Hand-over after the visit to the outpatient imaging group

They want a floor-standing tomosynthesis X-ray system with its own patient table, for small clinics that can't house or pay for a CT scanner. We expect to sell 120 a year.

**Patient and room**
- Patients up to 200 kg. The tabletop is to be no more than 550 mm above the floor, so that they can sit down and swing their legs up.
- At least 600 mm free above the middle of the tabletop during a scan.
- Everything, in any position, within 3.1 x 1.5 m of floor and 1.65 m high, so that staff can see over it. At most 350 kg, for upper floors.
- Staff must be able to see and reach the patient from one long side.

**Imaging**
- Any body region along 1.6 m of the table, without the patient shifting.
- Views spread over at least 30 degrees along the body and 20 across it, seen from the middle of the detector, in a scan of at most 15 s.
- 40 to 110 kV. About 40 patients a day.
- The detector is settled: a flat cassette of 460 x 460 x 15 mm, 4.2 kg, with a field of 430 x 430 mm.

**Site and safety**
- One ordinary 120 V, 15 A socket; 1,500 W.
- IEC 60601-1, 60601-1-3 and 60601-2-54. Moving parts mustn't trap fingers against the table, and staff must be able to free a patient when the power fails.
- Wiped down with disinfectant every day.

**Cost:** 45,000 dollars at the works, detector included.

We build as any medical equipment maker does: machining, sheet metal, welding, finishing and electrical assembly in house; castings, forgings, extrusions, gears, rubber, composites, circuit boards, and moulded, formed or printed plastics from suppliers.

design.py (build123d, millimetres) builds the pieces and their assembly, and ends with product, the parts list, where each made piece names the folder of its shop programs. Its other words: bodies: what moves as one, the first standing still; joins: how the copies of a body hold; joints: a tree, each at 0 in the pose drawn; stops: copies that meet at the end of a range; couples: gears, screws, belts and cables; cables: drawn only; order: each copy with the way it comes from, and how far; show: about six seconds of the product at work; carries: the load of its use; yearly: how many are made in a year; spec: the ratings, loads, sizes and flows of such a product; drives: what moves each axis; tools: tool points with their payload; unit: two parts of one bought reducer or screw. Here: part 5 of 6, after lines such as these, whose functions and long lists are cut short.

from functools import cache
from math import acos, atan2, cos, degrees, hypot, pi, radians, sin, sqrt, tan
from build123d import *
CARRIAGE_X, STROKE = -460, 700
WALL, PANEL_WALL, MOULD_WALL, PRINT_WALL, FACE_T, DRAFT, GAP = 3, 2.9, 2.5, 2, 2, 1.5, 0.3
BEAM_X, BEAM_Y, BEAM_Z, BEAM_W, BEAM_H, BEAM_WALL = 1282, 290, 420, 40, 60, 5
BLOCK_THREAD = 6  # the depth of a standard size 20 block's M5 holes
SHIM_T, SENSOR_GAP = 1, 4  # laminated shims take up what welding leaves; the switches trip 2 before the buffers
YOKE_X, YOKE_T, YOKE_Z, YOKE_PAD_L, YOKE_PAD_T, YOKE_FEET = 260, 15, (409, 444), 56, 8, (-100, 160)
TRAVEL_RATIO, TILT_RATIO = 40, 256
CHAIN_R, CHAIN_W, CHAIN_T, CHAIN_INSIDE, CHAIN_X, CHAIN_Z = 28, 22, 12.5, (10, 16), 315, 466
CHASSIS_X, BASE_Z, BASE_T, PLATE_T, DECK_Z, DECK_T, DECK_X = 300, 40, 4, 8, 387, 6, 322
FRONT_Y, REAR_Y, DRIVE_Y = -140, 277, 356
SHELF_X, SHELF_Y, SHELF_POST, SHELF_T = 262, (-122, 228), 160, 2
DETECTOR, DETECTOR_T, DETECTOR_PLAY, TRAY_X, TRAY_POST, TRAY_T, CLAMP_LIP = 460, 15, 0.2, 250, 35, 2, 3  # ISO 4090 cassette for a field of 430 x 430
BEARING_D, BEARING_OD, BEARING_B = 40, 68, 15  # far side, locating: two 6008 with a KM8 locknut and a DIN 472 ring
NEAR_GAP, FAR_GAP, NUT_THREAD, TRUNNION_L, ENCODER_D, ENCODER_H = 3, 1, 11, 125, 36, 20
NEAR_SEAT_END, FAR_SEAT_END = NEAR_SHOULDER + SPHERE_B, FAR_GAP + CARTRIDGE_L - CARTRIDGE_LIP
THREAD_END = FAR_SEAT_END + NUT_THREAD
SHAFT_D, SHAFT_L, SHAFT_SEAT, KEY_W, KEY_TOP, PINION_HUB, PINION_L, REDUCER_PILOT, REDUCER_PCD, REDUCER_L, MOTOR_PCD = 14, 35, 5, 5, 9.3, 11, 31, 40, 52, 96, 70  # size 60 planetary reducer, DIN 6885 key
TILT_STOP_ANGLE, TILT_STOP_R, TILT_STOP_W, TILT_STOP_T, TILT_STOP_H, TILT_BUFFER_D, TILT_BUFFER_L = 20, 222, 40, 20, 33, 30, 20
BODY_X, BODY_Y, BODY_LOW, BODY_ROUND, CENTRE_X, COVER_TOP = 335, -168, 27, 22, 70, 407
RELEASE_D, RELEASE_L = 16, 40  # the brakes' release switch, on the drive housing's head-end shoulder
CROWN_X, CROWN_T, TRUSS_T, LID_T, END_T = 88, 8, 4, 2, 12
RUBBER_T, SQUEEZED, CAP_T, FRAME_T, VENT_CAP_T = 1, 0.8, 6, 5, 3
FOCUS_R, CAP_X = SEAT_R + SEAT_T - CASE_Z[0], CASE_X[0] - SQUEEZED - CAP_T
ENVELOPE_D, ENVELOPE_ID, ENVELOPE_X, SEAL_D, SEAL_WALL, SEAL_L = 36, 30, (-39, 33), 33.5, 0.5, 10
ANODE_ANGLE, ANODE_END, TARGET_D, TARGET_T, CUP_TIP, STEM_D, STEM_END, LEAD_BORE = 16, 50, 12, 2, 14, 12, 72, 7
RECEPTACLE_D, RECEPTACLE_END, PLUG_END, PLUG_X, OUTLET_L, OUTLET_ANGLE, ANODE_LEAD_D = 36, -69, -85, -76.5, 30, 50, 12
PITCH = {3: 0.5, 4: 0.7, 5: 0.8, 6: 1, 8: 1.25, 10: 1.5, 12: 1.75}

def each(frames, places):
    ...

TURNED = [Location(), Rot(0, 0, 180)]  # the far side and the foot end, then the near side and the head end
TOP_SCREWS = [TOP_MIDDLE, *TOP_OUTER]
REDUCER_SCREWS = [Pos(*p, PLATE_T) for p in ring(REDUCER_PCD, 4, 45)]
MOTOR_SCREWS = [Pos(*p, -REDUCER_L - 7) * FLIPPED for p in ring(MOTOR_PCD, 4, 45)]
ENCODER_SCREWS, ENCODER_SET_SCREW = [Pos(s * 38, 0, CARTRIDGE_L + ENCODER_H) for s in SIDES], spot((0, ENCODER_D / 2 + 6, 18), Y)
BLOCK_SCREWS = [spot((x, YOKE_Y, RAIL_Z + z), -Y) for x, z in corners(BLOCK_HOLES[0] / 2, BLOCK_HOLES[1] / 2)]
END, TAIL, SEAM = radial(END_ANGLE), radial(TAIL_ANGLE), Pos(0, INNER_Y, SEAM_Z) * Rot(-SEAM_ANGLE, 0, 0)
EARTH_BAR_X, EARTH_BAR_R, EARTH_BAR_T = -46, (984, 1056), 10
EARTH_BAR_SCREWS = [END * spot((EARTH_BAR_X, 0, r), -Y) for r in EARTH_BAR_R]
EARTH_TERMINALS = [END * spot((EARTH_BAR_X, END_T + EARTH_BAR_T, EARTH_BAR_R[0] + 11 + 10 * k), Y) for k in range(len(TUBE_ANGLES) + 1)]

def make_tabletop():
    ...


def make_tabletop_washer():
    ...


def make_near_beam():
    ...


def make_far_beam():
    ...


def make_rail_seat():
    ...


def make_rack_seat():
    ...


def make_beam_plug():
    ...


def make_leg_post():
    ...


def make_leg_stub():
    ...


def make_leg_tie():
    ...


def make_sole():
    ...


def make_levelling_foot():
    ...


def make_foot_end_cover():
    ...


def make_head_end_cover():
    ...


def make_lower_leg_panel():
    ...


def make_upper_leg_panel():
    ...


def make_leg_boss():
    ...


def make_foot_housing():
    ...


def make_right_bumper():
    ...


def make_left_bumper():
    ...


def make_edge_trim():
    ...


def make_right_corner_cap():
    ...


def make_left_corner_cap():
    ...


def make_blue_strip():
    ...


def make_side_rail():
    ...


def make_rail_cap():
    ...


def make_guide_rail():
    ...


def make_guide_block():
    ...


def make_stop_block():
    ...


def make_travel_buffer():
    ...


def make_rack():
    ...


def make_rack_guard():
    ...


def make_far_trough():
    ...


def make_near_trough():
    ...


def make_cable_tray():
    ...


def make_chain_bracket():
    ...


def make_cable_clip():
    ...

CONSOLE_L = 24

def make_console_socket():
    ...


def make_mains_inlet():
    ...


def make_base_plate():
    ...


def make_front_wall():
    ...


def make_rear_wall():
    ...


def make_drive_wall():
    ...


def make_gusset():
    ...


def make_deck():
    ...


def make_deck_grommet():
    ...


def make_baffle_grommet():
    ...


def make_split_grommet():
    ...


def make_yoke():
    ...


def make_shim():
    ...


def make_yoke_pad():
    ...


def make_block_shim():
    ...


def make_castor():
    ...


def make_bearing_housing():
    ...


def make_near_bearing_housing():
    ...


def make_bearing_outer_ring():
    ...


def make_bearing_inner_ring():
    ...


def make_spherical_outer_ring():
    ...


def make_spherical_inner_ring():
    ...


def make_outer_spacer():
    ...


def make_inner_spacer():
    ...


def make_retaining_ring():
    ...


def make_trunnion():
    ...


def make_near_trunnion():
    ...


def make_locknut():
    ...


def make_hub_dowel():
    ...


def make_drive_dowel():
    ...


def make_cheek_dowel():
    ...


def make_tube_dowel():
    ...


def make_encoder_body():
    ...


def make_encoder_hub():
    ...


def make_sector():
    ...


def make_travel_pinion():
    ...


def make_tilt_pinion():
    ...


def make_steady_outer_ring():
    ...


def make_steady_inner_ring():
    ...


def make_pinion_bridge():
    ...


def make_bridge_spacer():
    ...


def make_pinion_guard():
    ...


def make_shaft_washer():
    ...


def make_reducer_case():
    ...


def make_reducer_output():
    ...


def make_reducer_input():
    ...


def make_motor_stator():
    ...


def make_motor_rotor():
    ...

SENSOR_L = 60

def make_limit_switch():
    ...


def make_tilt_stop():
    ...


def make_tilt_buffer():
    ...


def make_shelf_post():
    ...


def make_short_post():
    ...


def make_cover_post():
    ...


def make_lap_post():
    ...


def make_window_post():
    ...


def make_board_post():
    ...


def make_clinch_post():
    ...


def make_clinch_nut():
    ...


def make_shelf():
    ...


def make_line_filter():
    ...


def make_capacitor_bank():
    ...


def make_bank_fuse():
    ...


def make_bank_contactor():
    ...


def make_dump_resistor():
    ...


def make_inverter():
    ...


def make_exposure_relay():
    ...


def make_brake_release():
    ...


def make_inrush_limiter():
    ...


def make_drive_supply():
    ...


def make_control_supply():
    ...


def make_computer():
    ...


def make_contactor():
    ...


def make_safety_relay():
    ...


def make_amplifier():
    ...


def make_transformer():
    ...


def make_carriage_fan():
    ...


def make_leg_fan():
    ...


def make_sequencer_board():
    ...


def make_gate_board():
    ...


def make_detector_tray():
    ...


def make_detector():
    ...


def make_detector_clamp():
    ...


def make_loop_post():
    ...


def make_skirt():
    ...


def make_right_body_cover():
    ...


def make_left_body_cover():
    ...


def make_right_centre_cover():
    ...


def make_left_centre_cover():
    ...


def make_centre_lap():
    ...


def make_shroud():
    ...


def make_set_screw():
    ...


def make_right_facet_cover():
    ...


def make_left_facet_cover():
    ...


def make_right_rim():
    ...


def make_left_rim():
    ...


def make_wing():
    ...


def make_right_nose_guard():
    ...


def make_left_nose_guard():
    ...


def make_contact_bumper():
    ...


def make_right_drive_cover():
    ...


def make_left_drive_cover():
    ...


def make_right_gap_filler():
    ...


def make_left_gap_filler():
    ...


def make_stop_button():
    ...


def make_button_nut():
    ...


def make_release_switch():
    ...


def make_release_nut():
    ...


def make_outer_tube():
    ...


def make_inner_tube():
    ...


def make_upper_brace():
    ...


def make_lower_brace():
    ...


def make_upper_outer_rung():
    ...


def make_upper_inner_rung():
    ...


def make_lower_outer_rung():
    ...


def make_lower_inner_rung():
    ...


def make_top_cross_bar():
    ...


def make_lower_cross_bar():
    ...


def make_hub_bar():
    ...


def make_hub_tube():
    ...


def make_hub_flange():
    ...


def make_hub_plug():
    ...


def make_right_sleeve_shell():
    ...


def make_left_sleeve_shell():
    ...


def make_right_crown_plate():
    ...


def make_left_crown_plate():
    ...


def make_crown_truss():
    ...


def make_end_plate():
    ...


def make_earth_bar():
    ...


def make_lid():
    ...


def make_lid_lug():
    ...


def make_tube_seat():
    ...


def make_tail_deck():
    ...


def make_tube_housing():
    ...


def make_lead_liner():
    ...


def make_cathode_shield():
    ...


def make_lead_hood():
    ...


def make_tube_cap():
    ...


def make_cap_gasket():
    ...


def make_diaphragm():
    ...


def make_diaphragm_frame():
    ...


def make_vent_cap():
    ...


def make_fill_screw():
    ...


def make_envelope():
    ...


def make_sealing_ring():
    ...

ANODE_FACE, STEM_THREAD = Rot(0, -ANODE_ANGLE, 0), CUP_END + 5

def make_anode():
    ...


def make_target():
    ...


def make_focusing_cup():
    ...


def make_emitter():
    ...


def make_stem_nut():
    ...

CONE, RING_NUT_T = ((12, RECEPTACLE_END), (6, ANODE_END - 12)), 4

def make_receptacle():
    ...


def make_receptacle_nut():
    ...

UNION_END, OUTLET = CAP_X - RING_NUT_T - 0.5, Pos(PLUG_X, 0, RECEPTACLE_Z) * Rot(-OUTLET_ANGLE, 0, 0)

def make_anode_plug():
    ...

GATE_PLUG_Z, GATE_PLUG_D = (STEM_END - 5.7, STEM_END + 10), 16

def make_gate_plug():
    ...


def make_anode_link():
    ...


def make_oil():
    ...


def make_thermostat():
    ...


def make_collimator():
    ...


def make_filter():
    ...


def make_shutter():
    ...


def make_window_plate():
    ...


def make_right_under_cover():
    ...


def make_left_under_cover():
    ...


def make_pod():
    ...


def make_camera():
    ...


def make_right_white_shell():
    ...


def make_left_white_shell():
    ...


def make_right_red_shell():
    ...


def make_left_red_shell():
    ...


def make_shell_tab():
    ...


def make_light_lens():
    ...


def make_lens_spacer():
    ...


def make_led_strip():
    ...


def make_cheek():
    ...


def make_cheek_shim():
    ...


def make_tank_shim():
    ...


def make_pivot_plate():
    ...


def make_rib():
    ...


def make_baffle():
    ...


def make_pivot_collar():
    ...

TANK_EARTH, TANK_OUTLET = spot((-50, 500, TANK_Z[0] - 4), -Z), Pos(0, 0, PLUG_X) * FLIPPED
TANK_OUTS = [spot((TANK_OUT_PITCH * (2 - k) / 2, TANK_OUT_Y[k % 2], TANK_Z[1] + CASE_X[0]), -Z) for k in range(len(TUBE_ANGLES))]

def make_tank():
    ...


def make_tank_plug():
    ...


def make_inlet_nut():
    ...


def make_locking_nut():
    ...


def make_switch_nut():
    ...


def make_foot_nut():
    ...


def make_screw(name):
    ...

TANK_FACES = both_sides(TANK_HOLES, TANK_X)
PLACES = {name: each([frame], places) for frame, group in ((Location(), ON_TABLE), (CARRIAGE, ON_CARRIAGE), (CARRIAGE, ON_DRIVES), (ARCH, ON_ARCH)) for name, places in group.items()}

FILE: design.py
SCREWS = {
    "Tabletop screw": "ISO4762 M5x12",
    "Beam screw": "ISO4762 M10x16",
    "Leg cover screw": "TAPPING 3.5x13",
    "Panel screw": "ISO7380 M4x8",
    "Foot housing screw": "TAPPING 3.5x9.5",
    "Trim screw": "ISO7380 M4x8",
    "Side rail screw": "ISO7380 M5x25",
    "Rail screw": "ISO4762 M5x16",
    "Stop screw": "ISO4762 M5x70",
    "Rack screw": "ISO4762 M5x25",
    "Rack guard screw": "ISO10642 M4x12",
    "Trough screw": "ISO7380 M4x8",
    "Trough earth screw": "ISO7380 M4x8",
    "Fixed bracket screw": "ISO10642 M4x12",
    "Inlet screw": "ISO7380 M4x10",
    "Table earth screw": "ISO7380 M4x6",
    "Deck screw": "ISO4762 M5x16",
    "Yoke screw": "ISO4762 M8x70",
    "Block screw": "ISO4762 M5x14",
    "Castor screw": "ISO4762 M4x8",
    "Housing screw": "ISO4762 M6x16",
    "Encoder screw": "ISO4762 M3x25",
    "Reducer screw": "ISO4762 M5x16",
    "Motor screw": "ISO4762 M4x16",
    "Guard screw": "ISO4762 M4x12",
    "Bridge screw": "ISO7380 M6x40",
    "Transformer screw": "ISO4762 M8x110",
    "Base unit screw": "ISO4762 M4x6",
    "Shelf unit screw": "ISO4762 M4x8",
    "Chassis earth screw": "ISO7380 M4x6",
    "Fan screw": "ISO4762 M4x30",
    "Shelf screw": "ISO7380 M4x8",
    "Sequencer screw": "ISO7380 M3x6",
    "Tray screw": "ISO7380 M4x25",
    "Moving bracket screw": "ISO10642 M4x16",
    "Loop post screw": "ISO4762 M4x16",
    "Skirt screw": "ISO7380 M4x10",
    "Wing screw": "ISO7380 M4x8",
    "Nose screw": "ISO4762 M4x16",
    "Centre screw": "ISO7380 M4x8",
    "Body front screw": "ISO7380 M4x12",
    "Body back screw": "ISO7380 M4x10",
    "Facet screw": "ISO4762 M4x12",
    "Rim screw": "TAPPING 3.5x19",
    "Drive cover screw": "ISO7380 M4x10",
    "Pinion screw": "ISO7380 M5x12",
    "Pivot screw": "ISO4762 M6x65",
    "Arch earth screw": "ISO7380 M4x8",
    "Tank screw": "ISO4762 M6x16",
    "Leg fan screw": "ISO4762 M4x30",
    "Shell screw": "ISO7380 M4x10",
    "Lens screw": "ISO7380 M4x14",
    "Cheek screw": "ISO7380 M6x16",
    "Truss screw": "ISO7380 M3x10",
    "End plate screw": "ISO10642 M5x20",
    "Earth bar screw": "ISO10642 M5x20",
    "Terminal screw": "ISO7380 M4x8",
    "Lid screw": "ISO7380 M4x8",
    "Lug screw": "ISO4762 M4x14",
    "Seat screw": "ISO10642 M5x16",
    "Case screw": "ISO4762 M5x20",
    "Cap screw": "ISO4762 M4x16",
    "Vent cap screw": "ISO10642 M4x20",
    "Link screw": "ISO7380 M4x10",
    "Hood screw": "ISO7380 M3x8",
    "Case earth screw": "ISO7380 M4x6",
    "Shutter screw": "ISO4762 M4x35",
    "Window screw": "ISO7380 M4x8",
    "Gate board screw": "ISO7380 M3x6",
    "Under cover screw": "ISO7380 M4x10",
    "Pod screw": "TAPPING 3.5x19",
    "Cross screw": "ISO7380 M8x35",
    "Hub bar screw": "ISO7380 M6x10",
    "Hub screw": "ISO4762 M6x20",
    "Plug screw": "ISO7380 M5x12",
}

if __name__ == "__main__":
    assembly = Compound(children=[
        *[place * make_tabletop() for place in PLACES["Tabletop"]],  # Tabletop
        *[place * make_screw(SCREWS["Tabletop screw"]) for place in PLACES["Tabletop screw"]],  # Tabletop screw
        *[place * make_tabletop_washer() for place in PLACES["Tabletop washer"]],  # Tabletop washer
        *[place * make_far_beam() for place in PLACES["Far beam"]],  # Far beam
        *[place * make_near_beam() for place in PLACES["Near beam"]],  # Near beam
        *[place * make_rail_seat() for place in PLACES["Rail seat"]],  # Rail seat
        *[place * make_rack_seat() for place in PLACES["Rack seat"]],  # Rack seat
        *[place * make_beam_plug() for place in PLACES["Beam plug"]],  # Beam plug
        *[place * make_screw(SCREWS["Beam screw"]) for place in PLACES["Beam screw"]],  # Beam screw
        *[place * make_leg_post() for place in PLACES["Leg post"]],  # Leg post
        *[place * make_leg_stub() for place in PLACES["Leg stub"]],  # Leg stub
        *[place * make_leg_tie() for place in PLACES["Leg tie"]],  # Leg tie
        *[place * make_sole() for place in PLACES["Sole"]],  # Sole
        *[place * make_levelling_foot() for place in PLACES["Levelling foot"]],  # Levelling foot
        *[place * make_foot_nut() for place in PLACES["Foot nut"]],  # Foot nut
        *[place * make_foot_end_cover() for place in PLACES["Foot end cover"]],  # Foot end cover
        *[place * make_head_end_cover() for place in PLACES["Head end cover"]],  # Head end cover
        *[place * make_lower_leg_panel() for place in PLACES["Lower leg panel"]],  # Lower leg panel
        *[place * make_upper_leg_panel() for place in PLACES["Upper leg panel"]],  # Upper leg panel
        *[place * make_leg_boss() for place in PLACES["Leg boss"]],  # Leg boss
        *[place * make_screw(SCREWS["Leg cover screw"]) for place in PLACES["Leg cover screw"]],  # Leg cover screw
        *[place * make_screw(SCREWS["Panel screw"]) for place in PLACES["Panel screw"]],  # Panel screw
        *[place * make_foot_housing() for place in PLACES["Foot housing"]],  # Foot housing
        *[place * make_screw(SCREWS["Foot housing screw"]) for place in PLACES["Foot housing screw"]],  # Foot housing screw
        *[place * make_right_bumper() for place in PLACES["Right bumper"]],  # Right bumper
        *[place * make_left_bumper() for place in PLACES["Left bumper"]],  # Left bumper
        *[place * make_edge_trim() for place in PLACES["Edge trim"]],  # Edge trim
        *[place * make_right_corner_cap() for place in PLACES["Right corner cap"]],  # Right corner cap
        *[place * make_left_corner_cap() for place in PLACES["Left corner cap"]],  # Left corner cap
        *[place * make_screw(SCREWS["Trim screw"]) for place in PLACES["Trim screw"]],  # Trim screw
        *[place * make_blue_strip() for place in PLACES["Blue strip"]],  # Blue strip
        *[place * make_side_rail() for place in PLACES["Side rail"]],  # Side rail
        *[place * make_screw(SCREWS["Side rail screw"]) for place in PLACES["Side rail screw"]],  # Side rail screw
        *[place * make_rail_cap() for place in PLACES["Rail cap"]],  # Rail cap
        *[place * make_guide_rail() for place in PLACES["Guide rail"]],  # Guide rail
        *[place * make_screw(SCREWS["Rail screw"]) for place in PLACES["Rail screw"]],  # Rail screw
        *[place * make_stop_block() for place in PLACES["Stop block"]],  # Stop block
        *[place * make_screw(SCREWS["Stop screw"]) for place in PLACES["Stop screw"]],  # Stop screw
        *[place * make_travel_buffer() for place in PLACES["Travel buffer"]],  # Travel buffer
        *[place * make_rack() for place in PLACES["Rack"]],  # Rack
        *[place * make_screw(SCREWS["Rack screw"]) for place in PLACES["Rack screw"]],  # Rack screw
        *[place * make_rack_guard() for place in PLACES["Rack guard"]],  # Rack guard
        *[place * make_screw(SCREWS["Rack guard screw"]) for place in PLACES["Rack guard screw"]],  # Rack guard screw
        *[place * make_far_trough() for place in PLACES["Far trough"]],  # Far trough
        *[place * make_near_trough() for place in PLACES["Near trough"]],  # Near trough
        *[place * make_cable_tray() for place in PLACES["Cable tray"]],  # Cable tray
        *[place * make_screw(SCREWS["Trough screw"]) for place in PLACES["Trough screw"]],  # Trough screw
        *[place * make_screw(SCREWS["Trough earth screw"]) for place in PLACES["Trough earth screw"]],  # Trough earth screw
        *[place * make_chain_bracket() for place in PLACES["Fixed bracket"]],  # Fixed bracket
        *[place * make_screw(SCREWS["Fixed bracket screw"]) for place in PLACES["Fixed bracket screw"]],  # Fixed bracket screw
        *[place * make_stop_button() for place in PLACES["Table stop button"]],  # Table stop button
        *[place * make_console_socket() for place in PLACES["Console socket"]],  # Console socket
        *[place * make_button_nut() for place in PLACES["Panel nut"]],  # Panel nut
        *[place * make_mains_inlet() for place in PLACES["Mains inlet"]],  # Mains inlet
        *[place * make_screw(SCREWS["Inlet screw"]) for place in PLACES["Inlet screw"]],  # Inlet screw
        *[place * make_inlet_nut() for place in PLACES["Inlet nut"]],  # Inlet nut
        *[place * make_screw(SCREWS["Table earth screw"]) for place in PLACES["Table earth screw"]],  # Table earth screw
        *[place * make_cable_clip() for place in PLACES["Cable clip"]],  # Cable clip
        *[place * make_base_plate() for place in PLACES["Base plate"]],  # Base plate
        *[place * make_front_wall() for place in PLACES["Front wall"]],  # Front wall
        *[place * make_rear_wall() for place in PLACES["Rear wall"]],  # Rear wall
        *[place * make_drive_wall() for place in PLACES["Drive wall"]],  # Drive wall
        *[place * make_gusset() for place in PLACES["Gusset"]],  # Gusset
        *[place * make_tilt_stop() for place in PLACES["Tilt stop"]],  # Tilt stop
        *[place * make_deck() for place in PLACES["Deck"]],  # Deck
        *[place * make_screw(SCREWS["Deck screw"]) for place in PLACES["Deck screw"]],  # Deck screw
        *[place * make_deck_grommet() for place in PLACES["Deck grommet"]],  # Deck grommet
        *[place * make_yoke() for place in PLACES["Yoke"]],  # Yoke
        *[place * make_yoke_pad() for place in PLACES["Yoke pad"]],  # Yoke pad
        *[place * make_screw(SCREWS["Yoke screw"]) for place in PLACES["Yoke screw"]],  # Yoke screw
        *[place * make_shim() for place in PLACES["Shim"]],  # Shim
        *[place * make_locking_nut() for place in PLACES["Yoke nut"]],  # Yoke nut
        *[place * make_guide_block() for place in PLACES["Guide block"]],  # Guide block
        *[place * make_block_shim() for place in PLACES["Block shim"]],  # Block shim
        *[place * make_screw(SCREWS["Block screw"]) for place in PLACES["Block screw"]],  # Block screw
        *[place * make_castor() for place in PLACES["Castor"]],  # Castor
        *[place * make_screw(SCREWS["Castor screw"]) for place in PLACES["Castor screw"]],  # Castor screw
        *[place * make_near_bearing_housing() for place in PLACES["Near bearing housing"]],  # Near bearing housing
        *[place * make_bearing_housing() for place in PLACES["Bearing housing"]],  # Bearing housing
        *[place * make_screw(SCREWS["Housing screw"]) for place in PLACES["Housing screw"]],  # Housing screw
        *[place * make_spherical_outer_ring() for place in PLACES["Spherical outer ring"]],  # Spherical outer ring
        *[place * make_bearing_outer_ring() for place in PLACES["Bearing outer ring"]],  # Bearing outer ring
        *[place * make_outer_spacer() for place in PLACES["Outer spacer"]],  # Outer spacer
        *[place * make_retaining_ring() for place in PLACES["Retaining ring"]],  # Retaining ring
        *[place * make_encoder_body() for place in PLACES["Encoder body"]],  # Encoder body
        *[place * make_screw(SCREWS["Encoder screw"]) for place in PLACES["Encoder screw"]],  # Encoder screw
        *[place * make_reducer_case() for place in PLACES["Travel reducer"]],  # Travel reducer
        *[place * make_reducer_case() for place in PLACES["Tilt reducer"]],  # Tilt reducer
        *[place * make_screw(SCREWS["Reducer screw"]) for place in PLACES["Reducer screw"]],  # Reducer screw
        *[place * make_motor_stator() for place in PLACES["Motor stator"]],  # Motor stator
        *[place * make_screw(SCREWS["Motor screw"]) for place in PLACES["Motor screw"]],  # Motor screw
        *[place * make_limit_switch() for place in PLACES["Limit switch"]],  # Limit switch
        *[place * make_switch_nut() for place in PLACES["Switch nut"]],  # Switch nut
        *[place * make_pinion_guard() for place in PLACES["Pinion guard"]],  # Pinion guard
        *[place * make_screw(SCREWS["Guard screw"]) for place in PLACES["Guard screw"]],  # Guard screw
        *[place * make_tilt_buffer() for place in PLACES["Tilt buffer"]],  # Tilt buffer
        *[place * make_bridge_spacer() for place in PLACES["Bridge spacer"]],  # Bridge spacer
        *[place * make_pinion_bridge() for place in PLACES["Pinion bridge"]],  # Pinion bridge
        *[place * make_screw(SCREWS["Bridge screw"]) for place in PLACES["Bridge screw"]],  # Bridge screw
        *[place * make_steady_outer_ring() for place in PLACES["Steady outer ring"]],  # Steady outer ring
        *[place * make_transformer() for place in PLACES["Transformer"]],  # Transformer
        *[place * make_screw(SCREWS["Transformer screw"]) for place in PLACES["Transformer screw"]],  # Transformer screw
        *[place * make_locking_nut() for place in PLACES["Transformer nut"]],  # Transformer nut
        *[place * make_line_filter() for place in PLACES["Line filter"]],  # Line filter
        *[place * make_capacitor_bank() for place in PLACES["Capacitor bank"]],  # Capacitor bank
        *[place * make_bank_fuse() for place in PLACES["Bank fuse"]],  # Bank fuse
        *[place * make_bank_contactor() for place in PLACES["Bank contactor"]],  # Bank contactor
        *[place * make_dump_resistor() for place in PLACES["Dump resistor"]],  # Dump resistor
        *[place * make_inverter() for place in PLACES["Inverter"]],  # Inverter
        *[place * make_exposure_relay() for place in PLACES["Exposure relay"]],  # Exposure relay
        *[place * make_brake_release() for place in PLACES["Brake release"]],  # Brake release
        *[place * make_inrush_limiter() for place in PLACES["Inrush limiter"]],  # Inrush limiter
        *[place * make_drive_supply() for place in PLACES["Drive supply"]],  # Drive supply
        *[place * make_control_supply() for place in PLACES["Control supply"]],  # Control supply
        *[place * make_computer() for place in PLACES["Computer"]],  # Computer
        *[place * make_contactor() for place in PLACES["Contactor"]],  # Contactor
        *[place * make_safety_relay() for place in PLACES["Safety relay"]],  # Safety relay
        *[place * make_amplifier() for place in PLACES["Amplifier"]],  # Amplifier
        *[place * make_screw(SCREWS["Base unit screw"]) for place in PLACES["Base unit screw"]],  # Base unit screw
        *[place * make_screw(SCREWS["Shelf unit screw"]) for place in PLACES["Shelf unit screw"]],  # Shelf unit screw
        *[place * make_clinch_nut() for place in PLACES["Clinch nut"]],  # Clinch nut
        *[place * make_screw(SCREWS["Chassis earth screw"]) for place in PLACES["Chassis earth screw"]],  # Chassis earth screw
        *[place * make_carriage_fan() for place in PLACES["Carriage fan"]],  # Carriage fan
        *[place * make_screw(SCREWS["Fan screw"]) for place in PLACES["Fan screw"]],  # Fan screw
        *[place * make_shelf_post() for place in PLACES["Shelf post"]],  # Shelf post
        *[place * make_shelf() for place in PLACES["Shelf"]],  # Shelf
        *[place * make_screw(SCREWS["Shelf screw"]) for place in PLACES["Shelf screw"]],  # Shelf screw
        *[place * make_clinch_post() for place in PLACES["Clinch post"]],  # Clinch post
        *[place * make_sequencer_board() for place in PLACES["Sequencer board"]],  # Sequencer board
        *[place * make_screw(SCREWS["Sequencer screw"]) for place in PLACES["Sequencer screw"]],  # Sequencer screw
        *[place * make_short_post() for place in PLACES["Short post"]],  # Short post
        *[place * make_detector_tray() for place in PLACES["Detector tray"]],  # Detector tray
        *[place * make_detector() for place in PLACES["Detector"]],  # Detector
        *[place * make_detector_clamp() for place in PLACES["Detector clamp"]],  # Detector clamp
        *[place * make_screw(SCREWS["Tray screw"]) for place in PLACES["Tray screw"]],  # Tray screw
        *[place * make_loop_post() for place in PLACES["Loop post"]],  # Loop post
        *[place * make_screw(SCREWS["Loop post screw"]) for place in PLACES["Loop post screw"]],  # Loop post screw
        *[place * make_chain_bracket() for place in PLACES["Moving bracket"]],  # Moving bracket
        *[place * make_inlet_nut() for place in PLACES["Loop nut"]],  # Loop nut
        *[place * make_screw(SCREWS["Moving bracket screw"]) for place in PLACES["Moving bracket screw"]],  # Moving bracket screw
        *[place * make_skirt() for place in PLACES["Skirt"]],  # Skirt
        *[place * make_screw(SCREWS["Skirt screw"]) for place in PLACES["Skirt screw"]],  # Skirt screw
        *[place * make_wing() for place in PLACES["Wing"]],  # Wing
        *[place * make_screw(SCREWS["Wing screw"]) for place in PLACES["Wing screw"]],  # Wing screw
        *[place * make_right_nose_guard() for place in PLACES["Right nose guard"]],  # Right nose guard
        *[place * make_left_nose_guard() for place in PLACES["Left nose guard"]],  # Left nose guard
        *[place * make_screw(SCREWS["Nose screw"]) for place in PLACES["Nose screw"]],  # Nose screw
        *[place * make_contact_bumper() for place in PLACES["Contact bumper"]],  # Contact bumper
        *[place * make_shroud() for place in PLACES["Shroud"]],  # Shroud
        *[place * make_set_screw() for place in PLACES["Shroud screw"]],  # Shroud screw
        *[place * make_cover_post() for place in PLACES["Cover post"]],  # Cover post
        *[place * make_lap_post() for place in PLACES["Lap post"]],  # Lap post
        *[place * make_right_centre_cover() for place in PLACES["Right centre cover"]],  # Right centre cover
        *[place * make_left_centre_cover() for place in PLACES["Left centre cover"]],  # Left centre cover
        *[place * make_centre_lap() for place in PLACES["Centre lap"]],  # Centre lap
        *[place * make_screw(SCREWS["Centre screw"]) for place in PLACES["Centre screw"]],  # Centre screw
        *[place * make_right_body_cover() for place in PLACES["Right body cover"]],  # Right body cover
        *[place * make_left_body_cover() for place in PLACES["Left body cover"]],  # Left body cover
        *[place * make_screw(SCREWS["Body front screw"]) for place in PLACES["Body front screw"]],  # Body front screw
        *[place * make_screw(SCREWS["Body back screw"]) for place in PLACES["Body back screw"]],  # Body back screw
        *[place * make_right_facet_cover() for place in PLACES["Right facet cover"]],  # Right facet cover
        *[place * make_left_facet_cover() for place in PLACES["Left facet cover"]],  # Left facet cover
        *[place * make_screw(SCREWS["Facet screw"]) for place in PLACES["Facet screw"]],  # Facet screw
        *[place * make_right_rim() for place in PLACES["Right rim"]],  # Right rim
        *[place * make_left_rim() for place in PLACES["Left rim"]],  # Left rim
        *[place * make_screw(SCREWS["Rim screw"]) for place in PLACES["Rim screw"]],  # Rim screw
        *[place * make_right_drive_cover() for place in PLACES["Right drive cover"]],  # Right drive cover
        *[place * make_left_drive_cover() for place in PLACES["Left drive cover"]],  # Left drive cover
        *[place * make_right_gap_filler() for place in PLACES["Right gap filler"]],  # Right gap filler
        *[place * make_left_gap_filler() for place in PLACES["Left gap filler"]],  # Left gap filler
        *[place * make_screw(SCREWS["Drive cover screw"]) for place in PLACES["Drive cover screw"]],  # Drive cover screw
        *[place * make_stop_button() for place in PLACES["Stop button"]],  # Stop button
        *[place * make_button_nut() for place in PLACES["Button nut"]],  # Button nut
        *[place * make_release_switch() for place in PLACES["Release switch"]],  # Release switch
        *[place * make_release_nut() for place in PLACES["Release nut"]],  # Release nut
        *[place * make_travel_pinion() for place in PLACES["Travel pinion"]],  # Travel pinion
        *[place * make_tilt_pinion() for place in PLACES["Tilt pinion"]],  # Tilt pinion
        *[place * make_steady_inner_ring() for place in PLACES["Steady inner ring"]],  # Steady inner ring
        *[place * make_reducer_output() for place in PLACES["Travel output shaft"]],  # Travel output shaft
        *[place * make_reducer_output() for place in PLACES["Tilt output shaft"]],  # Tilt output shaft
        *[place * make_shaft_washer() for place in PLACES["Shaft washer"]],  # Shaft washer
        *[place * make_screw(SCREWS["Pinion screw"]) for place in PLACES["Pinion screw"]],  # Pinion screw
        *[place * make_reducer_input() for place in PLACES["Travel input shaft"]],  # Travel input shaft
        *[place * make_reducer_input() for place in PLACES["Tilt input shaft"]],  # Tilt input shaft
        *[place * make_motor_rotor() for place in PLACES["Motor rotor"]],  # Motor rotor
        *[place * make_near_trunnion() for place in PLACES["Near trunnion"]],  # Near trunnion
        *[place * make_trunnion() for place in PLACES["Trunnion"]],  # Trunnion
        *[place * make_spherical_inner_ring() for place in PLACES["Spherical inner ring"]],  # Spherical inner ring
        *[place * make_bearing_inner_ring() for place in PLACES["Bearing inner ring"]],  # Bearing inner ring
        *[place * make_inner_spacer() for place in PLACES["Inner spacer"]],  # Inner spacer
        *[place * make_locknut() for place in PLACES["Locknut"]],  # Locknut
        *[place * make_hub_dowel() for place in PLACES["Hub dowel"]],  # Hub dowel
        *[place * make_drive_dowel() for place in PLACES["Drive dowel"]],  # Drive dowel
        *[place * make_encoder_hub() for place in PLACES["Encoder hub"]],  # Encoder hub
        *[place * make_set_screw() for place in PLACES["Encoder set screw"]],  # Encoder set screw
        *[place * make_sector() for place in PLACES["Sector"]],  # Sector
        *[place * make_pivot_collar() for place in PLACES["Pivot collar"]],  # Pivot collar
        *[place * make_screw(SCREWS["Pivot screw"]) for place in PLACES["Pivot screw"]],  # Pivot screw
        *[place * make_cheek() for place in PLACES["Cheek"]],  # Cheek
        *[place * make_pivot_plate() for place in PLACES["Pivot plate"]],  # Pivot plate
        *[place * make_rib() for place in PLACES["Rib"]],  # Rib
        *[place * make_baffle() for place in PLACES["Baffle"]],  # Baffle
        *[place * make_baffle_grommet() for place in PLACES["Baffle grommet"]],  # Baffle grommet
        *[place * make_split_grommet() for place in PLACES["Split grommet"]],  # Split grommet
        *[place * make_screw(SCREWS["Arch earth screw"]) for place in PLACES["Arch earth screw"]],  # Arch earth screw
        *[place * make_tank() for place in PLACES["Tank"]],  # Tank
        *[place * make_tank_shim() for place in PLACES["Tank shim"]],  # Tank shim
        *[place * make_screw(SCREWS["Tank screw"]) for place in PLACES["Tank screw"]],  # Tank screw
        *[place * make_tank_plug() for place in PLACES["Tank plug"]],  # Tank plug
        *[place * make_leg_fan() for place in PLACES["Leg fan"]],  # Leg fan
        *[place * make_screw(SCREWS["Leg fan screw"]) for place in PLACES["Leg fan screw"]],  # Leg fan screw
        *[place * make_right_white_shell() for place in PLACES["Right white shell"]],  # Right white shell
        *[place * make_left_white_shell() for place in PLACES["Left white shell"]],  # Left white shell
        *[place * make_right_red_shell() for place in PLACES["Right red shell"]],  # Right red shell
        *[place * make_left_red_shell() for place in PLACES["Left red shell"]],  # Left red shell
        *[place * make_shell_tab() for place in PLACES["Shell tab"]],  # Shell tab
        *[place * make_screw(SCREWS["Shell screw"]) for place in PLACES["Shell screw"]],  # Shell screw
        *[place * make_light_lens() for place in PLACES["Light lens"]],  # Light lens
        *[place * make_led_strip() for place in PLACES["Led strip"]],  # Led strip
        *[place * make_screw(SCREWS["Lens screw"]) for place in PLACES["Lens screw"]],  # Lens screw
        *[place * make_lens_spacer() for place in PLACES["Lens spacer"]],  # Lens spacer
        *[place * make_right_crown_plate() for place in PLACES["Right crown plate"]],  # Right crown plate
        *[place * make_left_crown_plate() for place in PLACES["Left crown plate"]],  # Left crown plate
        *[place * make_cheek_shim() for place in PLACES["Cheek shim"]],  # Cheek shim
        *[place * make_cheek_dowel() for place in PLACES["Cheek dowel"]],  # Cheek dowel
        *[place * make_screw(SCREWS["Cheek screw"]) for place in PLACES["Cheek screw"]],  # Cheek screw
        *[place * make_crown_truss() for place in PLACES["Crown truss"]],  # Crown truss
        *[place * make_screw(SCREWS["Truss screw"]) for place in PLACES["Truss screw"]],  # Truss screw
        *[place * make_end_plate() for place in PLACES["End plate"]],  # End plate
        *[place * make_screw(SCREWS["End plate screw"]) for place in PLACES["End plate screw"]],  # End plate screw
        *[place * make_earth_bar() for place in PLACES["Earth bar"]],  # Earth bar
        *[place * make_screw(SCREWS["Earth bar screw"]) for place in PLACES["Earth bar screw"]],  # Earth bar screw
        *[place * make_screw(SCREWS["Terminal screw"]) for place in PLACES["Terminal screw"]],  # Terminal screw
        *[place * make_lid() for place in PLACES["Lid"]],  # Lid
        *[place * make_screw(SCREWS["Lid screw"]) for place in PLACES["Lid screw"]],  # Lid screw
        *[place * make_lid_lug() for place in PLACES["Lid lug"]],  # Lid lug
        *[place * make_screw(SCREWS["Lug screw"]) for place in PLACES["Lug screw"]],  # Lug screw
        *[place * make_tube_seat() for place in PLACES["Tube seat"]],  # Tube seat
        *[place * make_tail_deck() for place in PLACES["Tail deck"]],  # Tail deck
        *[place * make_screw(SCREWS["Seat screw"]) for place in PLACES["Seat screw"]],  # Seat screw
        *[place * make_tube_housing() for place in PLACES["Tube housing"]],  # Tube housing
        *[place * make_screw(SCREWS["Case screw"]) for place in PLACES["Case screw"]],  # Case screw
        *[place * make_lead_liner() for place in PLACES["Lead liner"]],  # Lead liner
        *[place * make_cathode_shield() for place in PLACES["Cathode shield"]],  # Cathode shield
        *[place * make_tube_cap() for place in PLACES["Tube cap"]],  # Tube cap
        *[place * make_cap_gasket() for place in PLACES["Cap gasket"]],  # Cap gasket
        *[place * make_screw(SCREWS["Cap screw"]) for place in PLACES["Cap screw"]],  # Cap screw
        *[place * make_fill_screw() for place in PLACES["Fill screw"]],  # Fill screw
        *[place * make_diaphragm() for place in PLACES["Diaphragm"]],  # Diaphragm
        *[place * make_diaphragm_frame() for place in PLACES["Diaphragm frame"]],  # Diaphragm frame
        *[place * make_vent_cap() for place in PLACES["Vent cap"]],  # Vent cap
        *[place * make_screw(SCREWS["Vent cap screw"]) for place in PLACES["Vent cap screw"]],  # Vent cap screw
        *[place * make_envelope() for place in PLACES["Envelope"]],  # Envelope
        *[place * make_sealing_ring() for place in PLACES["Sealing ring"]],  # Sealing ring
        *[place * make_anode() for place in PLACES["Anode"]],  # Anode
        *[place * make_focusing_cup() for place in PLACES["Focusing cup"]],  # Focusing cup
        *[place * make_target() for place in PLACES["Target"]],  # Target
        *[place * make_emitter() for place in PLACES["Emitter"]],  # Emitter
        *[place * make_tube_dowel() for place in PLACES["Tube dowel"]],  # Tube dowel
        *[place * make_stem_nut() for place in PLACES["Stem nut"]],  # Stem nut
        *[place * make_receptacle() for place in PLACES["Receptacle"]],  # Receptacle
        *[place * make_receptacle_nut() for place in PLACES["Receptacle nut"]],  # Receptacle nut
        *[place * make_anode_link() for place in PLACES["Anode link"]],  # Anode link

        *[place * make_screw(SCREWS["Link screw"]) for place in PLACES["Link screw"]],  # Link screw
        *[place * make_oil() for place in PLACES["Oil"]],  # Oil
        *[place * make_anode_plug() for place in PLACES["Anode plug"]],  # Anode plug
        *[place * make_lead_hood() for place in PLACES["Lead hood"]],  # Lead hood
        *[place * make_screw(SCREWS["Hood screw"]) for place in PLACES["Hood screw"]],  # Hood screw
        *[place * make_gate_plug() for place in PLACES["Gate plug"]],  # Gate plug
        *[place * make_thermostat() for place in PLACES["Thermostat"]],  # Thermostat
        *[place * make_screw(SCREWS["Case earth screw"]) for place in PLACES["Case earth screw"]],  # Case earth screw
        *[place * make_collimator() for place in PLACES["Collimator"]],  # Collimator
        *[place * make_filter() for place in PLACES["Filter"]],  # Filter
        *[place * make_shutter() for place in PLACES["Shutter"]],  # Shutter
        *[place * make_screw(SCREWS["Shutter screw"]) for place in PLACES["Shutter screw"]],  # Shutter screw
        *[place * make_window_post() for place in PLACES["Window post"]],  # Window post
        *[place * make_window_plate() for place in PLACES["Window plate"]],  # Window plate
        *[place * make_screw(SCREWS["Window screw"]) for place in PLACES["Window screw"]],  # Window screw
        *[place * make_board_post() for place in PLACES["Board post"]],  # Board post
        *[place * make_gate_board() for place in PLACES["Gate board"]],  # Gate board
        *[place * make_screw(SCREWS["Gate board screw"]) for place in PLACES["Gate board screw"]],  # Gate board screw
        *[place * make_right_under_cover() for place in PLACES["Right under cover"]],  # Right under cover
        *[place * make_left_under_cover() for place in PLACES["Left under cover"]],  # Left under cover
        *[place * make_screw(SCREWS["Under cover screw"]) for place in PLACES["Under cover screw"]],  # Under cover screw
        *[place * make_pod() for place in PLACES["Pod"]],  # Pod
        *[place * make_screw(SCREWS["Pod screw"]) for place in PLACES["Pod screw"]],  # Pod screw
        *[place * make_camera() for place in PLACES["Camera"]],  # Camera
        *[place * make_outer_tube() for place in PLACES["Outer tube"]],  # Outer tube
        *[place * make_inner_tube() for place in PLACES["Inner tube"]],  # Inner tube
        *[place * make_upper_brace() for place in PLACES["Upper brace"]],  # Upper brace
        *[place * make_lower_brace() for place in PLACES["Lower brace"]],  # Lower brace
        *[place * make_upper_outer_rung() for place in PLACES["Upper outer rung"]],  # Upper outer rung
        *[place * make_upper_inner_rung() for place in PLACES["Upper inner rung"]],  # Upper inner rung
        *[place * make_lower_outer_rung() for place in PLACES["Lower outer rung"]],  # Lower outer rung
        *[place * make_lower_inner_rung() for place in PLACES["Lower inner rung"]],  # Lower inner rung
        *[place * make_top_cross_bar() for place in PLACES["Top cross bar"]],  # Top cross bar
        *[place * make_lower_cross_bar() for place in PLACES["Lower cross bar"]],  # Lower cross bar
        *[place * make_screw(SCREWS["Cross screw"]) for place in PLACES["Cross screw"]],  # Cross screw
        *[place * make_hub_bar() for place in PLACES["Hub bar"]],  # Hub bar
        *[place * make_screw(SCREWS["Hub bar screw"]) for place in PLACES["Hub bar screw"]],  # Hub bar screw
        *[place * make_hub_tube() for place in PLACES["Hub tube"]],  # Hub tube
        *[place * make_hub_flange() for place in PLACES["Hub flange"]],  # Hub flange
        *[place * make_screw(SCREWS["Hub screw"]) for place in PLACES["Hub screw"]],  # Hub screw
        *[place * make_hub_plug() for place in PLACES["Hub plug"]],  # Hub plug
        *[place * make_screw(SCREWS["Plug screw"]) for place in PLACES["Plug screw"]],  # Plug screw
        *[place * make_right_sleeve_shell() for place in PLACES["Right sleeve shell"]],  # Right sleeve shell
        *[place * make_left_sleeve_shell() for place in PLACES["Left sleeve shell"]],  # Left sleeve shell
    ])


# ======================================== Pieces ========================================

STEEL, C45, GALVANISED, ALUMINIUM, EXTRUSION, SHEET_ALUMINIUM, ABS, PA12 = "mild steel S235", "steel C45", "galvanised steel DX51D", "aluminium 6061-T6", "aluminium 6063-T6", "aluminium 5052-H32", "ABS V0", "PA12"
RED, WHITE, CREAM, PALE, GREY, MID_GREY, CROWN_GREY, SLATE, DARK, BLACK = ("#c8222b paint", "#eef0f1 paint", "#dedcd2 paint", "#c3c6ca paint", "#9a9b9f paint", "#7f7f7e paint", "#8f939b paint", "#44494e paint", "#2e2f31 paint",
                                                                           "black plastic")
LEAD = "#6d7076 paint"
SERVO = "brushless servo motor 48 V 200 W, 0.64 N m, 3000 rpm, with 24 V power-off brake and multiturn absolute encoder"
CHAIN = f"end bracket of an energy chain {CHAIN_INSIDE[0]} x {CHAIN_INSIDE[1]} inside, {CHAIN_T} x {CHAIN_W} outside, R {CHAIN_R}, {STROKE + pi * CHAIN_R + 12:.0f} long, for lying on its side"
SPHERICAL, STEADY_BEARING = "maintenance-free spherical plain bearing GE 40, 40 x 62 x 28", "ball bearing 6806-2RS, 30 x 42 x 7"
ENVELOPE = f"alumina envelope {ENVELOPE_D} x {ENVELOPE_ID} x {ENVELOPE_X[1] - ENVELOPE_X[0]} with Kovar sealing sleeves"
TRAVEL_REDUCER, TILT_REDUCER = (f"planetary reducer size 60, {ratio}:1, 44 N m" for ratio in (TRAVEL_RATIO, TILT_RATIO))


def made(folder, material, finish, **more):
    return {"folder": folder, "material": material, "finish": finish, **more}


def bought(name, grams, finish, **more):
    return {"bought": name, "grams": grams, "finish": finish, **more}


def xyz(point):
    return [round(v, 4) + 0 for v in Vector(point)]


def male(d, start, end, pitch=None):
    return {"male": True, "d": d, "pitch": pitch or PITCH[d], "from": xyz(start), "to": xyz(end)}


def female(d, places, start, depth, pitch=None):
    return [{"male": False, "d": d, "pitch": pitch or PITCH[d], "from": xyz((p * Pos(0, 0, -start)).position), "to": xyz((p * Pos(0, 0, -start - depth)).position)} for p in places]


def post_threads(d, length):
    return [male(d, (0, 0, 0), (0, 0, -6)), *female(d, [Pos(0, 0, length)], 0, min(10, length - 3))]


REDUCER_THREADS = female(5, REDUCER_SCREWS, PLATE_T, 10) + female(4, MOTOR_SCREWS, 7, 11)
UNION_THREAD = female(RECEPTACLE_D, [Pos(0, 0, UNION_END)], 0, UNION_END - RECEPTACLE_END, 1.5)
BUTTON = bought("emergency stop button 40, for a 22.5 hole, two normally closed contacts", 60, "#d01820 plastic", threads=[male(22, (0, 0, 0), (0, 0, -42), 1)])
RING_NUT = bought("ring nut M22 x 1", 3, BLACK, threads=female(22, [Pos(0, 0, 6)], 0, 6, 1))

PIECES = {
    **{name: {"bought": size} for name, size in SCREWS.items()},
    "Tabletop": bought("carbon-fibre honeycomb X-ray tabletop 2672 x 686 x 18, with M5 inserts", 13000, "#101114 plastic", material="carbon fibre", threads=female(5, each(TURNED, TOP_SCREWS), BEAM_WALL, 8.5)),
    "Tabletop washer": bought("thick washer DIN 7349, 5.3 x 15 x 2", 2.4, "zinc steel", material="steel"),
    "Far beam": made("far_beam", "structural steel S355", DARK),
    "Near beam": made("near_beam", "structural steel S355", DARK),
    "Rail seat": made("rail_seat", STEEL, DARK),
    "Rack seat": made("rack_seat", STEEL, DARK),
    "Beam plug": made("beam_plug", STEEL, DARK),
    "Leg post": made("leg_post", STEEL, DARK),
    "Leg stub": made("leg_stub", STEEL, DARK),
    "Leg tie": made("leg_tie", STEEL, DARK),
    "Sole": made("sole", STEEL, DARK),
    "Levelling foot": bought("levelling foot 70, M12 x 54", 190, "#55565a plastic", material="steel", threads=[male(12, (0, 0, 70), (0, 0, 16))]),
    "Foot nut": {"bought": "ISO4035 M12"},
    "Foot end cover": made("foot_end_cover", ABS, CREAM),
    "Head end cover": made("head_end_cover", ABS, CREAM),
    "Lower leg panel": made("lower_leg_panel", ABS, CREAM),
    "Upper leg panel": made("upper_leg_panel", ABS, MID_GREY),
    "Leg boss": made("leg_boss", ABS, "white plastic"),
    "Panel screw": {"bought": SCREWS["Panel screw"], "finish": "blackened steel"},
    "Foot housing": made("foot_housing", ABS, "#dedcd2 plastic"),
    "Right bumper": made("right_bumper", ABS, SLATE),
    "Left bumper": made("left_bumper", ABS, SLATE),
    "Edge trim": made("edge_trim", EXTRUSION, "aluminium"),
    "Right corner cap": made("right_corner_cap", PA12, GREY),
    "Left corner cap": made("left_corner_cap", PA12, GREY),
    "Blue strip": made("blue_strip", "acrylic", "#62bcd8 plastic"),
    "Side rail": made("side_rail", EXTRUSION, "aluminium"),
    "Rail cap": made("rail_cap", PA12, DARK),
    "Guide rail": bought("profile rail guide size 20, rail 2010 long, with sealed ball blocks", 4400, "steel", material="steel"),
    "Stop block": made("stop_block", STEEL, "zinc steel"),
    "Travel buffer": bought("polyurethane rubber buffer 15 x 10, 90 Shore A, with M4 stud", 5, "black rubber", threads=[male(4, (0, 0, 0), (0, 0, -10))]),
    "Rack": made("rack", C45, "steel"),
    "Rack guard": made("rack_guard", EXTRUSION, DARK),
    "Far trough": made("far_trough", GALVANISED, "zinc steel"),
    "Near trough": made("near_trough", GALVANISED, "zinc steel"),
    "Cable tray": made("cable_tray", GALVANISED, "zinc steel"),
    "Fixed bracket": bought(f"fixed {CHAIN}", 4, BLACK, material="PA6"),
    "Table stop button": BUTTON,
    "Console socket": bought("panel socket M22 x 1, 12 poles, 24 V", 45, "steel", threads=[male(22, (0, 0, 0), (0, 0, -CONSOLE_L), 1)]),
    "Panel nut": RING_NUT,
    "Mains inlet": bought("appliance inlet C20 with 15 A breaker switch and RJ45 socket, 120 V", 110, BLACK),
    "Inlet nut": {"bought": "ISO4032 M4"},
    "Cable clip": bought("self-adhesive cable clip for a cable of 4", 0.5, BLACK, material="PA6"),
    "Base plate": made("base_plate", STEEL, DARK),
    "Front wall": made("front_wall", STEEL, DARK),
    "Rear wall": made("rear_wall", STEEL, DARK),
    "Drive wall": made("drive_wall", STEEL, DARK),
    "Gusset": made("gusset", STEEL, DARK),
    "Tilt stop": made("tilt_stop", STEEL, DARK),
    "Deck": made("deck", STEEL, DARK),
    "Deck grommet": bought("rubber grommet for a 26 hole in 6 plate", 3, "black rubber", material="rubber"),
    "Yoke": made("yoke", STEEL, DARK),
    "Yoke pad": made("yoke_pad", STEEL, DARK),
    "Shim": bought("laminated shim 15 x 44 x 1, peels in layers of 0.05", 5, "brass", material="brass"),
    "Yoke nut": {"bought": "ISO7040 M8"},
    "Guide block": bought("profile rail guide size 20, rail 2010 long, with sealed ball blocks", 300, "steel", material="steel", threads=female(5, BLOCK_SCREWS, YOKE_PAD_T + SHIM_T, BLOCK_THREAD)),
    "Block shim": bought("laminated shim 56 x 44 x 1, peels in layers of 0.05", 20, "brass", material="brass"),
    "Castor": bought("spring-loaded ball castor 30, 300 N preload", 380, "chrome", material="steel"),
    "Near bearing housing": made("near_bearing_housing", "structural steel S355", "blackened steel"),
    "Spherical outer ring": bought(SPHERICAL, 150, "steel", material="steel"),
    "Bearing housing": made("bearing_housing", "structural steel S355", "blackened steel"),
    "Bearing outer ring": bought("ball bearing 6008-2RS, 40 x 68 x 15", 125, "steel", material="steel"),
    "Outer spacer": made("outer_spacer", ALUMINIUM, "aluminium"),
    "Retaining ring": bought("circlip DIN 472 68 x 2.5", 19, "blackened steel", material="spring steel"),
    "Encoder body": bought("absolute hollow-shaft encoder 36 bore, 17 bit, 24 V", 210, BLACK),
    "Travel reducer": bought(TRAVEL_REDUCER, 850, "blackened steel", material="steel", threads=REDUCER_THREADS),
    "Tilt reducer": bought(TILT_REDUCER, 950, "blackened steel", material="steel", threads=REDUCER_THREADS),
    "Motor stator": bought(SERVO, 1150, BLACK, material="aluminium"),
    "Limit switch": bought("inductive limit switch M8 x 1, range 6, 24 V, normally closed", 25, "steel", threads=[male(8, (0, 0, 0), (0, 0, -SENSOR_L), 1)]),
    "Switch nut": {"bought": "ISO4035 M8x1"},
    "Pinion guard": made("pinion_guard", PA12, BLACK),
    "Tilt buffer": bought("polyurethane rubber buffer 30 x 20, 90 Shore A, 6 kN, with M8 stud", 35, "black rubber", threads=[male(8, (0, 0, 0), (0, 0, -TILT_STOP_T))]),
    "Bridge spacer": made("bridge_spacer", STEEL, "zinc steel"),
    "Pinion bridge": made("pinion_bridge", STEEL, "blackened steel"),
    "Steady outer ring": bought(STEADY_BEARING, 17, "steel", material="steel"),
    "Transformer": bought("toroidal isolation transformer 120 V 1500 VA with thermal cut-out", 12500, BLACK),
    "Transformer nut": {"bought": "ISO7040 M8"},
    "Line filter": bought("medical mains filter 120 V 16 A with fuses", 700, "zinc steel"),
    "Capacitor bank": bought("capacitor bank 400 V 22 mF with charger, 22 kilohm bleeder and charge indicator", 4800, "#2c4a8a paint"),
    "Bank fuse": bought("fuse 500 V DC 20 A in a covered holder", 110, BLACK),
    "Bank contactor": bought("DC contactor 450 V 25 A, two make and one break contact, 24 V coil", 520, "#c9cbcc plastic"),
    "Dump resistor": bought("aluminium-clad resistor 1 kilohm 100 W, 2 kJ in a pulse", 210, "aluminium"),
    "Inverter": bought("X-ray generator inverter, 5 kW in pulses, with kV regulator and enable and thermostat inputs", 5200, "aluminium"),
    "Exposure relay": bought("two-channel safety relay 24 V for door contact and exposure switch", 200, "#e8c51c plastic"),
    "Brake release": bought("brake release unit for two axes: NiMH battery 24 V 0.8 Ah with charger, fuse, change-over relays and damping resistors", 600, "#c9cbcc plastic"),
    "Inrush limiter": bought("inrush current limiter for transformers, 120 V 16 A, 7 ohm with bypass relay and thermal fuse", 150, "#c9cbcc plastic"),
    "Drive supply": bought("power supply 48 V 10 A", 1100, "aluminium"),
    "Control supply": bought("power supply 24 V 10 A", 750, "aluminium"),
    "Computer": bought("fanless computer 24 V 35 W with Ethernet, one port powered", 900, BLACK),
    "Contactor": bought("DC contactor 48 V 25 A, 24 V coil", 380, "#c9cbcc plastic"),
    "Safety relay": bought("two-channel safety relay 24 V", 200, "#e8c51c plastic"),
    "Amplifier": bought("servo amplifier 48 V, 10 A, 20 A peak, with brake output and safe torque off", 420, BLACK),
    "Clinch nut": {"bought": "CLINCH M4"},
    "Carriage fan": bought("fan 92 x 25, 24 V 2 W", 95, BLACK),
    "Shelf post": bought("hexagon spacer M4 x 160", 50, "zinc steel", material="steel", threads=post_threads(4, SHELF_POST)),
    "Shelf": made("shelf", GALVANISED, "zinc steel"),
    "Clinch post": {"bought": "STANDOFF M3x8"},
    "Sequencer board": made("sequencer_board", "FR4", "green"),
    "Short post": bought("hexagon spacer M4 x 35", 11, "zinc steel", material="steel", threads=post_threads(4, TRAY_POST)),
    "Detector tray": made("detector_tray", SHEET_ALUMINIUM, "aluminium"),
    "Detector": bought("flat-panel X-ray detector 430 x 430, caesium iodide, 24 V 25 W, with data, supply and sync plugs", 4200, "#2b2d31 plastic"),
    "Detector clamp": made("detector_clamp", PA12, BLACK),
    "Loop post": made("loop_post", PA12, BLACK),
    "Moving bracket": bought(f"moving {CHAIN}", 4, BLACK, material="PA6"),
    "Loop nut": {"bought": "ISO4032 M4"},
    "Skirt": made("skirt", ABS, DARK),
    "Wing": made("wing", ABS, SLATE),
    "Right nose guard": made("right_nose_guard", PA12, SLATE),
    "Left nose guard": made("left_nose_guard", PA12, SLATE),
    "Contact bumper": bought("self-adhesive safety contact bumper 74 x 56 x 20, 24 V, two normally closed channels, trips at 30 N", 30, "black rubber", material="foam"),
    "Shroud": made("shroud", "acetal (POM)", "#232426 plastic"),
    "Shroud screw": {"bought": "ISO4026 M4x6"},
    "Cover post": bought("hexagon spacer M4 x 26", 8, "zinc steel", material="steel", threads=post_threads(4, FRONT_Y - BODY_Y - FACE_T)),
    "Right centre cover": made("right_centre_cover", ABS, DARK),
    "Left centre cover": made("left_centre_cover", ABS, DARK),
    "Right body cover": made("right_body_cover", ABS, GREY),
    "Left body cover": made("left_body_cover", ABS, GREY),
    "Right facet cover": made("right_facet_cover", PA12, SLATE),
    "Left facet cover": made("left_facet_cover", PA12, SLATE),
    "Right rim": made("right_rim", PA12, PALE),
    "Left rim": made("left_rim", PA12, PALE),
    "Rim screw": {"bought": SCREWS["Rim screw"], "finish": "blackened steel"},
    "Right drive cover": made("right_drive_cover", ABS, WHITE),
    "Left drive cover": made("left_drive_cover", ABS, WHITE),
    "Right gap filler": made("right_gap_filler", PA12, WHITE),
    "Left gap filler": made("left_gap_filler", PA12, WHITE),
    "Stop button": BUTTON,
    "Button nut": RING_NUT,
    "Release switch": bought("selector switch 16, 24 V 2 A: travel, off, tilt, springs back to off", 20, "#e8c51c plastic", threads=[male(RELEASE_D, (0, 0, 0), (0, 0, -RELEASE_L), 1)]),
    "Release nut": bought("ring nut M16 x 1", 2, BLACK, threads=female(RELEASE_D, [Pos(0, 0, 6)], 0, 6, 1)),
    "Travel pinion": made("travel_pinion", C45, "blackened steel"),
    "Tilt pinion": made("tilt_pinion", C45, "blackened steel"),
    "Steady inner ring": bought(STEADY_BEARING, 9, "steel", material="steel"),
    "Travel output shaft": bought(TRAVEL_REDUCER, 180, "steel", material="steel", threads=female(5, [Pos(0, 0, SHAFT_L)], 0, 13)),
    "Tilt output shaft": bought(TILT_REDUCER, 180, "steel", material="steel", threads=female(5, [Pos(0, 0, SHAFT_L)], 0, 13)),
    "Shaft washer": bought("wide washer 5.3 x 20 x 1.5", 3, "steel", material="steel"),
    "Travel input shaft": bought(TRAVEL_REDUCER, 110, "steel", material="steel"),
    "Tilt input shaft": bought(TILT_REDUCER, 110, "steel", material="steel"),
    "Motor rotor": bought(SERVO, 350, "steel", material="steel"),
    "Near trunnion": made("near_trunnion", C45, "steel", threads=[male(BEARING_D, (0, 0, NEAR_SEAT_END + NUT_THREAD), (0, 0, NEAR_SEAT_END), 1.5)]),
    "Trunnion": made("trunnion", C45, "steel", threads=[male(BEARING_D, (0, 0, THREAD_END), (0, 0, FAR_SEAT_END), 1.5)]),
    "Spherical inner ring": bought(SPHERICAL, 160, "steel", material="steel"),
    "Bearing inner ring": bought("ball bearing 6008-2RS, 40 x 68 x 15", 65, "steel", material="steel"),
    "Inner spacer": made("inner_spacer", STEEL, "steel"),
    "Locknut": bought("self-locking bearing nut KM8, M40 x 1.5", 80, "steel", material="steel", threads=[{"male": False, "d": 40, "pitch": 1.5, "from": [0, 0, 0], "to": [0, 0, 9]}]),
    "Hub dowel": {"bought": "ISO2338 8x20"},
    "Drive dowel": {"bought": "ISO2338 8x65"},
    "Encoder hub": bought("absolute hollow-shaft encoder 36 bore, 17 bit, 24 V", 60, "steel", threads=female(4, [ENCODER_SET_SCREW], 1, 5)),
    "Encoder set screw": {"bought": "ISO4026 M4x6"},
    "Sector": made("sector", C45, "blackened steel"),
    "Pivot collar": made("pivot_collar", ALUMINIUM, "aluminium"),
    "Cheek": made("cheek", STEEL, DARK),
    "Pivot plate": made("pivot_plate", STEEL, DARK),
    "Rib": made("rib", STEEL, DARK),
    "Baffle": made("baffle", STEEL, DARK),
    "Baffle grommet": bought("rubber grommet for a 36 hole in 4 plate", 4, "black rubber", material="rubber"),
    "Split grommet": bought("split rubber grommet for a 17 hole in 4 plate", 1, "black rubber", material="rubber"),
    "Tank": bought("high-voltage tank 110 kV: transformer, multiplier and measuring divider in oil, five 125 kV receptacles M36 x 1.5, M4 earth boss", 13500, "aluminium",
                   threads=[*female(6, TANK_FACES, 0, 12), *female(4, [TANK_EARTH], 0, 10), *(male(RECEPTACLE_D, *((out * Pos(0, 0, z)).position for z in (RECEPTACLE_END, CAP_X)), 1.5) for out in TANK_OUTS)]),
    "Tank shim": bought("laminated shim 20 x 160 x 1, peels in layers of 0.05", 26, "brass", material="brass"),
    "Tank plug": bought("straight high-voltage plug 125 kV with a rubber cone and a union nut", 120, "#8a2a22 plastic", threads=UNION_THREAD),
    "Leg fan": bought("fan 60 x 25, 24 V 2 W", 60, BLACK),
    "Right white shell": made("right_white_shell", ABS, WHITE),
    "Left white shell": made("left_white_shell", ABS, WHITE),
    "Right red shell": made("right_red_shell", ABS, RED),
    "Left red shell": made("left_red_shell", ABS, RED),
    "Light lens": made("light_lens", "acrylic", "#fffdf2 plastic"),
    "Led strip": bought("white LED strip lamp 24 V 10 W, self-adhesive", 25, "white plastic"),
    "Lens spacer": bought("spacer 4.3 x 9 x 3", 0.4, "aluminium", material="aluminium"),
    "Right crown plate": made("right_crown_plate", ALUMINIUM, CROWN_GREY),
    "Left crown plate": made("left_crown_plate", ALUMINIUM, CROWN_GREY),
    "Cheek shim": bought("laminated shim 74 x 89 x 1, peels in layers of 0.05", 17, "aluminium", material="aluminium"),
    "Cheek dowel": {"bought": "ISO2338 8x14"},
    "Crown truss": made("crown_truss", ALUMINIUM, PALE),
    "End plate": made("end_plate", ALUMINIUM, GREY),
    "Earth bar": bought("earth bar 12 x 10 x 88 with six M4 terminals", 80, "brass", material="brass",
                        threads=female(5, each([END.inverse()], EARTH_BAR_SCREWS), END_T, EARTH_BAR_T) + female(4, each([END.inverse()], EARTH_TERMINALS), 0, EARTH_BAR_T)),
    "Lid": made("lid", SHEET_ALUMINIUM, PALE),
    "Lid lug": made("lid_lug", PA12, PALE),
    "Tube seat": made("tube_seat", ALUMINIUM, "aluminium"),
    "Tail deck": made("tail_deck", ALUMINIUM, "aluminium"),
    "Tube housing": made("tube_housing", EXTRUSION, "aluminium"),
    "Lead liner": bought("lead shielding can 2.5 thick, 77 x 117 x 125, with a port and a perforated end", 1190, LEAD, material="lead"),
    "Cathode shield": bought("lead shielding plate 2.5 thick, 77 x 117, with two holes", 150, LEAD, material="lead"),
    "Tube cap": made("tube_cap", STEEL, "zinc steel"),
    "Cap gasket": made("cap_gasket", "rubber NBR", "black rubber"),
    "Fill screw": bought("sealing screw M5 x 6 with O-ring", 3, "stainless steel", material="stainless steel 304", threads=[male(5, (0, 0, 0), (0, 0, -CAP_T))]),
    "Diaphragm": made("diaphragm", "rubber NBR", "black rubber"),
    "Diaphragm frame": made("diaphragm_frame", SHEET_ALUMINIUM, "aluminium"),
    "Vent cap": made("vent_cap", STEEL, "zinc steel"),
    "Envelope": bought(ENVELOPE, 87, "#f1ece0 plastic", material="ceramic"),
    "Sealing ring": bought(ENVELOPE, 4.3, "steel", material="nickel steel"),
    "Anode": made("anode", "copper", "copper"),
    "Focusing cup": made("focusing_cup", "stainless steel 304", "stainless steel", threads=[male(STEM_D, (0, 0, STEM_END), (0, 0, STEM_THREAD), 1)]),
    "Target": bought("tungsten target disc 12 x 2", 4.3, "steel", material="tungsten"),
    "Emitter": bought("gated field-emission cathode chip on a vacuum header with getter and pinch-off", 17, "steel", material="stainless steel 304"),
    "Tube dowel": {"bought": "ISO2338 3x8"},
    "Stem nut": {"bought": "ISO4035 M12x1"},
    "Receptacle": bought("oil-tight high-voltage receptacle 125 kV, M36 x 1.5, for a cone 107 long", 110, "#8a2a22 plastic",
                         threads=[male(RECEPTACLE_D, (0, 0, RECEPTACLE_END), (0, 0, CAP_X + 2), 1.5), *female(4, [Pos(0, 0, ANODE_END)], 0, 8)]),
    "Receptacle nut": bought("ring nut M36 x 1.5", 20, "brass", material="brass", threads=female(RECEPTACLE_D, [Pos(0, 0, RING_NUT_T)], 0, RING_NUT_T, 1.5)),
    "Anode link": made("anode_link", SHEET_ALUMINIUM, "aluminium"),
    "Oil": bought("transformer oil, 60 kV across 2.5 mm", 580, "clear", material="mineral oil"),
    "Anode plug": bought("right-angled high-voltage plug 125 kV with a rubber cone and a union nut", 120, "#8a2a22 plastic", threads=UNION_THREAD),
    "Lead hood": bought("lead shielding hood 2 thick, 94 x 70 x 38", 360, LEAD, material="lead"),
    "Gate plug": bought("keyed cathode and gate plug with an M12 x 1 union nut", 15, BLACK, threads=female(STEM_D, [Pos(0, 0, STEM_END)], 0, STEM_END - GATE_PLUG_Z[0], 1)),
